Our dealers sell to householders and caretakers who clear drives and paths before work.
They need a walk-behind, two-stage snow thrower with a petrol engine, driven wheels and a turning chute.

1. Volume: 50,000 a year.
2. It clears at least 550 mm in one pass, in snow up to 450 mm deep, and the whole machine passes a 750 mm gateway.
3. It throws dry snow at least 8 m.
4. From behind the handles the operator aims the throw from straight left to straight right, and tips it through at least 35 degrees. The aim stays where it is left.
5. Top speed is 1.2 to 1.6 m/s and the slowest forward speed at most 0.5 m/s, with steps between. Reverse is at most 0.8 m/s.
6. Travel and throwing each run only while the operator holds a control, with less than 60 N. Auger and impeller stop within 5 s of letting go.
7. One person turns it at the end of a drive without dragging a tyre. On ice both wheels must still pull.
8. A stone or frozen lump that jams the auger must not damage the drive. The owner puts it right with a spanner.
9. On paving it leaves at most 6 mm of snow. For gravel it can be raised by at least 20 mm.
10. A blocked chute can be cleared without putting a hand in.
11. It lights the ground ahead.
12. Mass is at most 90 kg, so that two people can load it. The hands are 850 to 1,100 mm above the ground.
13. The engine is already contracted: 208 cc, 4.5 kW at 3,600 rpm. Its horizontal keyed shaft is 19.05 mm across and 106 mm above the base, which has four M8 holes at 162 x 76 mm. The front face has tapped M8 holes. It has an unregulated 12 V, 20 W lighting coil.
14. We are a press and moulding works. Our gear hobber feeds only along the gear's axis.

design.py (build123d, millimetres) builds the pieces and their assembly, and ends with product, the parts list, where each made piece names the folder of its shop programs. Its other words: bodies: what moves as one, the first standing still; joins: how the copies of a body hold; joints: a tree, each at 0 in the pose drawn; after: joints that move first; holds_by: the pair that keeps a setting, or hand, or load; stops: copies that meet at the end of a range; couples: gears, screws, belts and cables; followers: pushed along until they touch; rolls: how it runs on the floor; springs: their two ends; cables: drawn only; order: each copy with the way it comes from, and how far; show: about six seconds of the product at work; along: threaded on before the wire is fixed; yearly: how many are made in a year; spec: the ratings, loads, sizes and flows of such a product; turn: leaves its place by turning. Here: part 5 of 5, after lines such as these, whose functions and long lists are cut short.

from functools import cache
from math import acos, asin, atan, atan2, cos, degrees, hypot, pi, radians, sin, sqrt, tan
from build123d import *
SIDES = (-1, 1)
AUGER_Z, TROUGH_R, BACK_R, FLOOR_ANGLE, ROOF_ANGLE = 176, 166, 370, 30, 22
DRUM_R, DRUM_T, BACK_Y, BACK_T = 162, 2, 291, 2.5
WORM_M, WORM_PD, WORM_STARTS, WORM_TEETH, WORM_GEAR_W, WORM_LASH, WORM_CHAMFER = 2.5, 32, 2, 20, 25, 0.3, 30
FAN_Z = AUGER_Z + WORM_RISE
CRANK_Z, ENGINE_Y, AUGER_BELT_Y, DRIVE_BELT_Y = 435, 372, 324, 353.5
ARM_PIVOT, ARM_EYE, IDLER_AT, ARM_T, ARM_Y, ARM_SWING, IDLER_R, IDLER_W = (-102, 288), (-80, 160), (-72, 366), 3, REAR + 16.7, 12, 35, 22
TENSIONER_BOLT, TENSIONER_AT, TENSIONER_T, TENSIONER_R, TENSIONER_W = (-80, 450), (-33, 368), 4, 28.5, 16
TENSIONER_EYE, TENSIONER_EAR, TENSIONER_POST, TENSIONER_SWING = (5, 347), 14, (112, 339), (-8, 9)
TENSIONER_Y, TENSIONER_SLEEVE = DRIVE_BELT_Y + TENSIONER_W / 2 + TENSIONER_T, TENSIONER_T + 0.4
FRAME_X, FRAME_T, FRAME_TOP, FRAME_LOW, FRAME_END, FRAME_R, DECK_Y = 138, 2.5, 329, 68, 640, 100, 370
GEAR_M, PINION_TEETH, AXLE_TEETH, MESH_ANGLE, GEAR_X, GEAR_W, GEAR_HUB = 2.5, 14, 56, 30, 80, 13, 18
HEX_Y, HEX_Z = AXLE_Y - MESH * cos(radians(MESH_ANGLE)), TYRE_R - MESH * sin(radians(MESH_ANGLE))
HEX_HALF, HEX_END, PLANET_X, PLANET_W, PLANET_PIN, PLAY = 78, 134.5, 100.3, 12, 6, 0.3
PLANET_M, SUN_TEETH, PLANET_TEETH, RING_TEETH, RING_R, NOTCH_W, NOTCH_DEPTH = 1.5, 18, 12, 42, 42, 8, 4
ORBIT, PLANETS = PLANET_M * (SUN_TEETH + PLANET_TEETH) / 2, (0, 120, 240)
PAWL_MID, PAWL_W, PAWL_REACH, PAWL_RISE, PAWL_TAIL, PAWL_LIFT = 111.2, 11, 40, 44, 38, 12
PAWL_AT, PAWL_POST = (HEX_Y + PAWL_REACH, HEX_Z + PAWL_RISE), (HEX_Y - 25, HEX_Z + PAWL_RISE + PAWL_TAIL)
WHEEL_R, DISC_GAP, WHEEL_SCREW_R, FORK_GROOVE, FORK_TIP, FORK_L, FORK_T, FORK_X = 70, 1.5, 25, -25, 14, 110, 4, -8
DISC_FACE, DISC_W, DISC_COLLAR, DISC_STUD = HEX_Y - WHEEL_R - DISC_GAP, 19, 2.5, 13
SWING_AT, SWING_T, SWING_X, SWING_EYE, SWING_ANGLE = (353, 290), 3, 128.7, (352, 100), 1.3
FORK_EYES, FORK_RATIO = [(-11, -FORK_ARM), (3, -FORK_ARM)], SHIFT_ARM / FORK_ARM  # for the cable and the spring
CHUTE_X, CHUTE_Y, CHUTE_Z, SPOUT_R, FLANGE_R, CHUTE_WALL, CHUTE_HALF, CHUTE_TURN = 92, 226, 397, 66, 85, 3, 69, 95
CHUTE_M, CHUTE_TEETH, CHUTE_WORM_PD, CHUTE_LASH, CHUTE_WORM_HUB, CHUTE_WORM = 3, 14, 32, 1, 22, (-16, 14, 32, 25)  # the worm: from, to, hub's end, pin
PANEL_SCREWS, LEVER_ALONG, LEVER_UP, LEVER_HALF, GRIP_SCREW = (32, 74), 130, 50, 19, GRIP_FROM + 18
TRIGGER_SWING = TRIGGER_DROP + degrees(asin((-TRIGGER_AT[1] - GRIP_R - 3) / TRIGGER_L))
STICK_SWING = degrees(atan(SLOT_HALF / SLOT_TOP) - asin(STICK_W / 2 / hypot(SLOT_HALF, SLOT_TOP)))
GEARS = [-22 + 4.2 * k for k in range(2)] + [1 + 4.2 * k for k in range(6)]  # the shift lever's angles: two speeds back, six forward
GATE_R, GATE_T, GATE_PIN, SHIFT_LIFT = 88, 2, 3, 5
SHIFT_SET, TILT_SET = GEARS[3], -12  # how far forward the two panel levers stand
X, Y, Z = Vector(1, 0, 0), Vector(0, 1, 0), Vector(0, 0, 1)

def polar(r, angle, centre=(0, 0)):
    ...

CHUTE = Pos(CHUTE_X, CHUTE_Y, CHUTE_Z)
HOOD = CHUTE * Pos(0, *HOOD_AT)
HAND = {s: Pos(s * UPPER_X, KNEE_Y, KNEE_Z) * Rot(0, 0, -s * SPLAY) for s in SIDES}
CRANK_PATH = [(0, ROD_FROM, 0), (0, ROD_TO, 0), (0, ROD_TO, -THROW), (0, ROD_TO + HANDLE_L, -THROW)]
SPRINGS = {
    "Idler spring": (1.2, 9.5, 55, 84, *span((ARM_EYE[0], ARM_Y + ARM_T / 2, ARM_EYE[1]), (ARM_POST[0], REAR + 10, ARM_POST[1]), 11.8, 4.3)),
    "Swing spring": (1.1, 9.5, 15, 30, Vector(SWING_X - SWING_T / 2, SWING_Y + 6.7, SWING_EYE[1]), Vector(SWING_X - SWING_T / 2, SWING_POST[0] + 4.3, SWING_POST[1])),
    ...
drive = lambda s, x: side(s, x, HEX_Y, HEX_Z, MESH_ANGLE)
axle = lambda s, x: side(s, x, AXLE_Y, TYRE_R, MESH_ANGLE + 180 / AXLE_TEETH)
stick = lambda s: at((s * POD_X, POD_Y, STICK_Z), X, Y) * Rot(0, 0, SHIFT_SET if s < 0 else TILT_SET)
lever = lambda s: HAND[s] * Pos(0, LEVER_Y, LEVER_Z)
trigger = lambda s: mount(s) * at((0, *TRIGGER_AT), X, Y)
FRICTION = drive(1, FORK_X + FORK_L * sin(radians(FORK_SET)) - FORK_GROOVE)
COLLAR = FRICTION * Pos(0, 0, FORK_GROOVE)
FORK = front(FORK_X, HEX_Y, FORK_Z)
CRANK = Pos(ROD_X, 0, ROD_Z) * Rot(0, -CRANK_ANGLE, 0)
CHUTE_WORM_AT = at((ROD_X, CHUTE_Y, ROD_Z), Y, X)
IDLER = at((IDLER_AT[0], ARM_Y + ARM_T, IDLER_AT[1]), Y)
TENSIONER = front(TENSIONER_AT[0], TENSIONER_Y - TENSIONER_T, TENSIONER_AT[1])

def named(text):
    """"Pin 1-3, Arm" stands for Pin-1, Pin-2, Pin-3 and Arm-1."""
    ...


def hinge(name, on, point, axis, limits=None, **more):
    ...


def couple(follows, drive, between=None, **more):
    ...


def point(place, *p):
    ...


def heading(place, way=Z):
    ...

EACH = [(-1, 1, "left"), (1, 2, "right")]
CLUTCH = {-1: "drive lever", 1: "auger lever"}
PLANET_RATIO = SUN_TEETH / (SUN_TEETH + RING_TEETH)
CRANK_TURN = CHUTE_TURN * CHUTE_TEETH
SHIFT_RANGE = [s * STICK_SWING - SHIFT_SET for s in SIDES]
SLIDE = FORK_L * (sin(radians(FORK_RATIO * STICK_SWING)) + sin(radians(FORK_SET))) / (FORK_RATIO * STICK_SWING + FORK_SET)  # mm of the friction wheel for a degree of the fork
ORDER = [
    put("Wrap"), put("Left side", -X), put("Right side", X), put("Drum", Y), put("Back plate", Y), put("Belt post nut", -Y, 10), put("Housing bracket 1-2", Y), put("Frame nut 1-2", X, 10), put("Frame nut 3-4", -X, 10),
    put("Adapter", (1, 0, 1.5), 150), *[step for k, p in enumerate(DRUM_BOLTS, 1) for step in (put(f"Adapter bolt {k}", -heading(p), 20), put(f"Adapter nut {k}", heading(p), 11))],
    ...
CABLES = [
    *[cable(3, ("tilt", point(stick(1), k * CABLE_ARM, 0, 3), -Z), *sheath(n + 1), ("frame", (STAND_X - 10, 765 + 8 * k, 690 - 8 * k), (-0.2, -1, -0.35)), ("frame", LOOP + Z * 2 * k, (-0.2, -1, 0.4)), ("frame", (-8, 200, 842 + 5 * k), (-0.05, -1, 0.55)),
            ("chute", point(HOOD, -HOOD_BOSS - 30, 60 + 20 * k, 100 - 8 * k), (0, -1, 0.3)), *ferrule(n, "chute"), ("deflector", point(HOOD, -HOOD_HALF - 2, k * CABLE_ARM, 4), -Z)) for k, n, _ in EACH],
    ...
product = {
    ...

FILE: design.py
    "joints": [
        hinge("engine", "frame", (0, ENGINE_Y, CRANK_Z), -Y), hinge("impeller", "frame", (0, BACK_Y, FAN_Z), -Y), hinge("auger", "frame", (0, 0, AUGER_Z), X),
        hinge("idler arm", "frame", (ARM_PIVOT[0], ARM_Y, ARM_PIVOT[1]), Y, [0, ARM_SWING]), hinge("idler", "idler arm", IDLER.position, Y),
        hinge("tensioner arm", "frame", (TENSIONER_BOLT[0], TENSIONER_Y, TENSIONER_BOLT[1]), -Y, list(TENSIONER_SWING)), hinge("tensioner", "tensioner arm", TENSIONER.position, Y),
        hinge("swing", "frame", (0, *SWING_AT), X, [0, SWING_ANGLE]), hinge("disc", "swing", (0, DISC_FACE, HEX_Z), -Y), hinge("drive shaft", "frame", (0, HEX_Y, HEX_Z), -X),
        {"name": "speed", "type": "slide", "on": "drive shaft", "moves": "speed", "at": FRICTION.position, "axis": X, "range": [SLIDE * FORK_RATIO * a for a in SHIFT_RANGE]},
        hinge("collar", "speed", COLLAR.position, X), hinge("fork", "frame", FORK.position, -Y, [FORK_RATIO * a for a in SHIFT_RANGE]),
        {"name": "shift", "type": "turn-slide", "on": "frame", "moves": "shift", "at": stick(-1).position, "axis": X, "range": {"slide": [-SHIFT_LIFT, 0], "turn": SHIFT_RANGE},
         "after": {"shift.slide": -GATE_T - 1}, "holds_by": named("Gate pin, Speed gate")},
        hinge("tilt", "frame", stick(1).position, X, [s * STICK_SWING - TILT_SET for s in SIDES], holds_by=named("Friction washer, Control lever")),
        hinge("crank", "frame", CHUTE_WORM_AT.position, Y, [-CRANK_TURN, CRANK_TURN], holds_by=named("Chute worm, Gear bracket")), hinge("chute", "frame", CHUTE.position, Z, [-CHUTE_TURN, CHUTE_TURN]),
        hinge("crank knob", "crank", point(CRANK, *CRANK_PATH[-1]), Y), hinge("deflector", "chute", HOOD.position, X, [s * STICK_SWING - TILT_SET for s in SIDES]),
        *[j for s, n, name in EACH for j in (
            hinge(f"{name} carrier", "frame", drive(s, PLANET_X).position, -X), hinge(f"{name} wheel", "frame", axle(s, FRAME_X).position, X),
            *[hinge(f"planet {3 * n - 2 + k}", f"{name} carrier", point(drive(s, PLANET_X), *polar(ORBIT, a), 0), -X) for k, a in enumerate(PLANETS)],
            hinge(CLUTCH[s], "frame", lever(s).position, heading(HAND[s], -X), [0, LEVER_UP], holds_by="hand"),
            hinge(f"{name} trigger", "frame", trigger(s).position, heading(HAND[s], X), [0, TRIGGER_SWING], holds_by="hand"), hinge(f"{name} pawl", "frame", (s * PAWL_MID, *PAWL_AT), -X, [0, PAWL_LIFT]))]],
    "stops": [*[{"joint": "chute", "at": s * CHUTE_TURN, "between": named("Chute, Adapter")} for s in SIDES],
              *[{"joint": joint, "at": s * STICK_SWING - angle, "between": named(f"{piece}, Panel")} for joint, angle, piece in (("shift.turn", SHIFT_SET, "Shift lever"), ("tilt", TILT_SET, "Control lever")) for s in SIDES],
              *[{"joint": joint, "at": angle, "between": named(between)} for s, n, name in EACH for joint, angle, between in (
                  (CLUTCH[s], 0, f"Clutch lever {n}, {name.title()} handle"), (CLUTCH[s], LEVER_UP, f"Clutch lever {n}, Grip {n}"),
                  (f"{name} trigger", 0, f"Trigger {n}, Trigger mount {n}"), (f"{name} trigger", TRIGGER_SWING, f"Trigger {n}, Grip {n}"))]],
    "couples": [
        couple("impeller", "engine", "Pulley half, Engine pulley half", belt="Auger belt-1"), couple("auger", "impeller", "Worm gear, Worm", ratio=WORM_STARTS / WORM_TEETH),
        couple("tensioner", "engine", "Tensioner wheel, Drive pulley half", belt="Drive belt-1"),
        couple("disc", "engine", "Friction disc, Drive pulley half", belt="Drive belt-1"), couple("drive shaft", "disc", "Friction ring, Friction disc", friction=True, ratio=FRICTION.position.X / WHEEL_R),
        couple("idler arm", "auger lever", cable=True, ratio=ARM_SWING / LEVER_UP), couple("swing", "drive lever", cable=True, ratio=SWING_ANGLE / LEVER_UP),
        couple("speed", "fork", "Shift collar, Fork", ratio=SLIDE), couple("fork", "shift.turn", cable=True, ratio=FORK_RATIO), couple("deflector", "tilt", cable=True, ratio=1), couple("chute", "crank", "Chute gear, Chute worm", ratio=1 / CHUTE_TEETH),
        *[c for _, n, name in EACH for c in (
            couple(f"{name} carrier", "drive shaft", f"Planet gear {3 * n}, Sun gear {n}", ratio=PLANET_RATIO, planet=True),
            *[couple(f"planet {k}", "drive shaft", f"Planet gear {k}, Sun gear {n}", ratio=(PLANET_RATIO - 1) * SUN_TEETH / PLANET_TEETH, planet=True) for k in range(3 * n - 2, 3 * n + 1)],
            couple(f"{name} wheel", f"{name} carrier", f"Axle gear {n}, Carrier {n}", ratio=PINION_TEETH / AXLE_TEETH), couple(f"{name} pawl", f"{name} trigger", cable=True, ratio=PAWL_LIFT / TRIGGER_SWING))]],
    "followers": [{"joint": "tensioner arm", "between": named("Tensioner wheel, Drive belt"), "toward": 1}],
    "rolls": {"along": -Y, "wheels": [[f"{name} wheel", f"Tyre-{n}"] for _, n, name in EACH], "driven_by": "right wheel"},
    "springs": [*[{"copy": f"{name}-1", "from": [body, SPRINGS[name][4]], "to": ["frame", SPRINGS[name][5]]}
                  for name, body in (("Idler spring", "idler arm"), ("Swing spring", "swing"), ("Tensioner spring", "tensioner arm"), ("Fork spring", "fork"), ("Gate spring", "shift"), ("Drag spring", "crank"))],
                *[{"copy": f"Pawl spring-{n}", "from": [f"{name} pawl", SPRINGS["Pawl spring"][4] + X * s * PAWL_MID], "to": ["frame", SPRINGS["Pawl spring"][5] + X * s * PAWL_MID]} for s, n, name in EACH]],
    "cables": CABLES,
    "order": ORDER,
    "show": [{"light": True, "seconds": 0.3}, {"move": {"crank": 700, "tilt": 25}, "seconds": 1.2}, {"move": {"auger lever": LEVER_UP, "drive lever": LEVER_UP}, "seconds": 0.6},
             {"move": {"engine": 10800}, "seconds": 3, "steady": True}, {"move": {"auger lever": 0, "drive lever": 0}, "seconds": 0.4},
             {"move": {"shift.slide": -SHIFT_LIFT}, "seconds": 0.2}, {"move": {"shift.turn": GEARS[0] - SHIFT_SET}, "seconds": 0.6}, {"move": {"shift.slide": 0}, "seconds": 0.2}],
    "spec": {"volts": 12, "watts": 4.5, "grams": 80000, "loads": [{"joint": "auger", "newton_metres": 73}, {"joint": "impeller", "newton_metres": 37}],
             "work": [{"drive": "auger lever", "by": "hand", "out": "idler arm", "travel": ARM_SWING, "newtons": 9000}, {"drive": "drive lever", "by": "hand", "out": "swing", "travel": SWING_ANGLE, "newtons": 26000},
                      {"drive": "crank", "by": "hand", "out": "chute", "travel": 2 * CHUTE_TURN, "newtons": 3000}]},
}
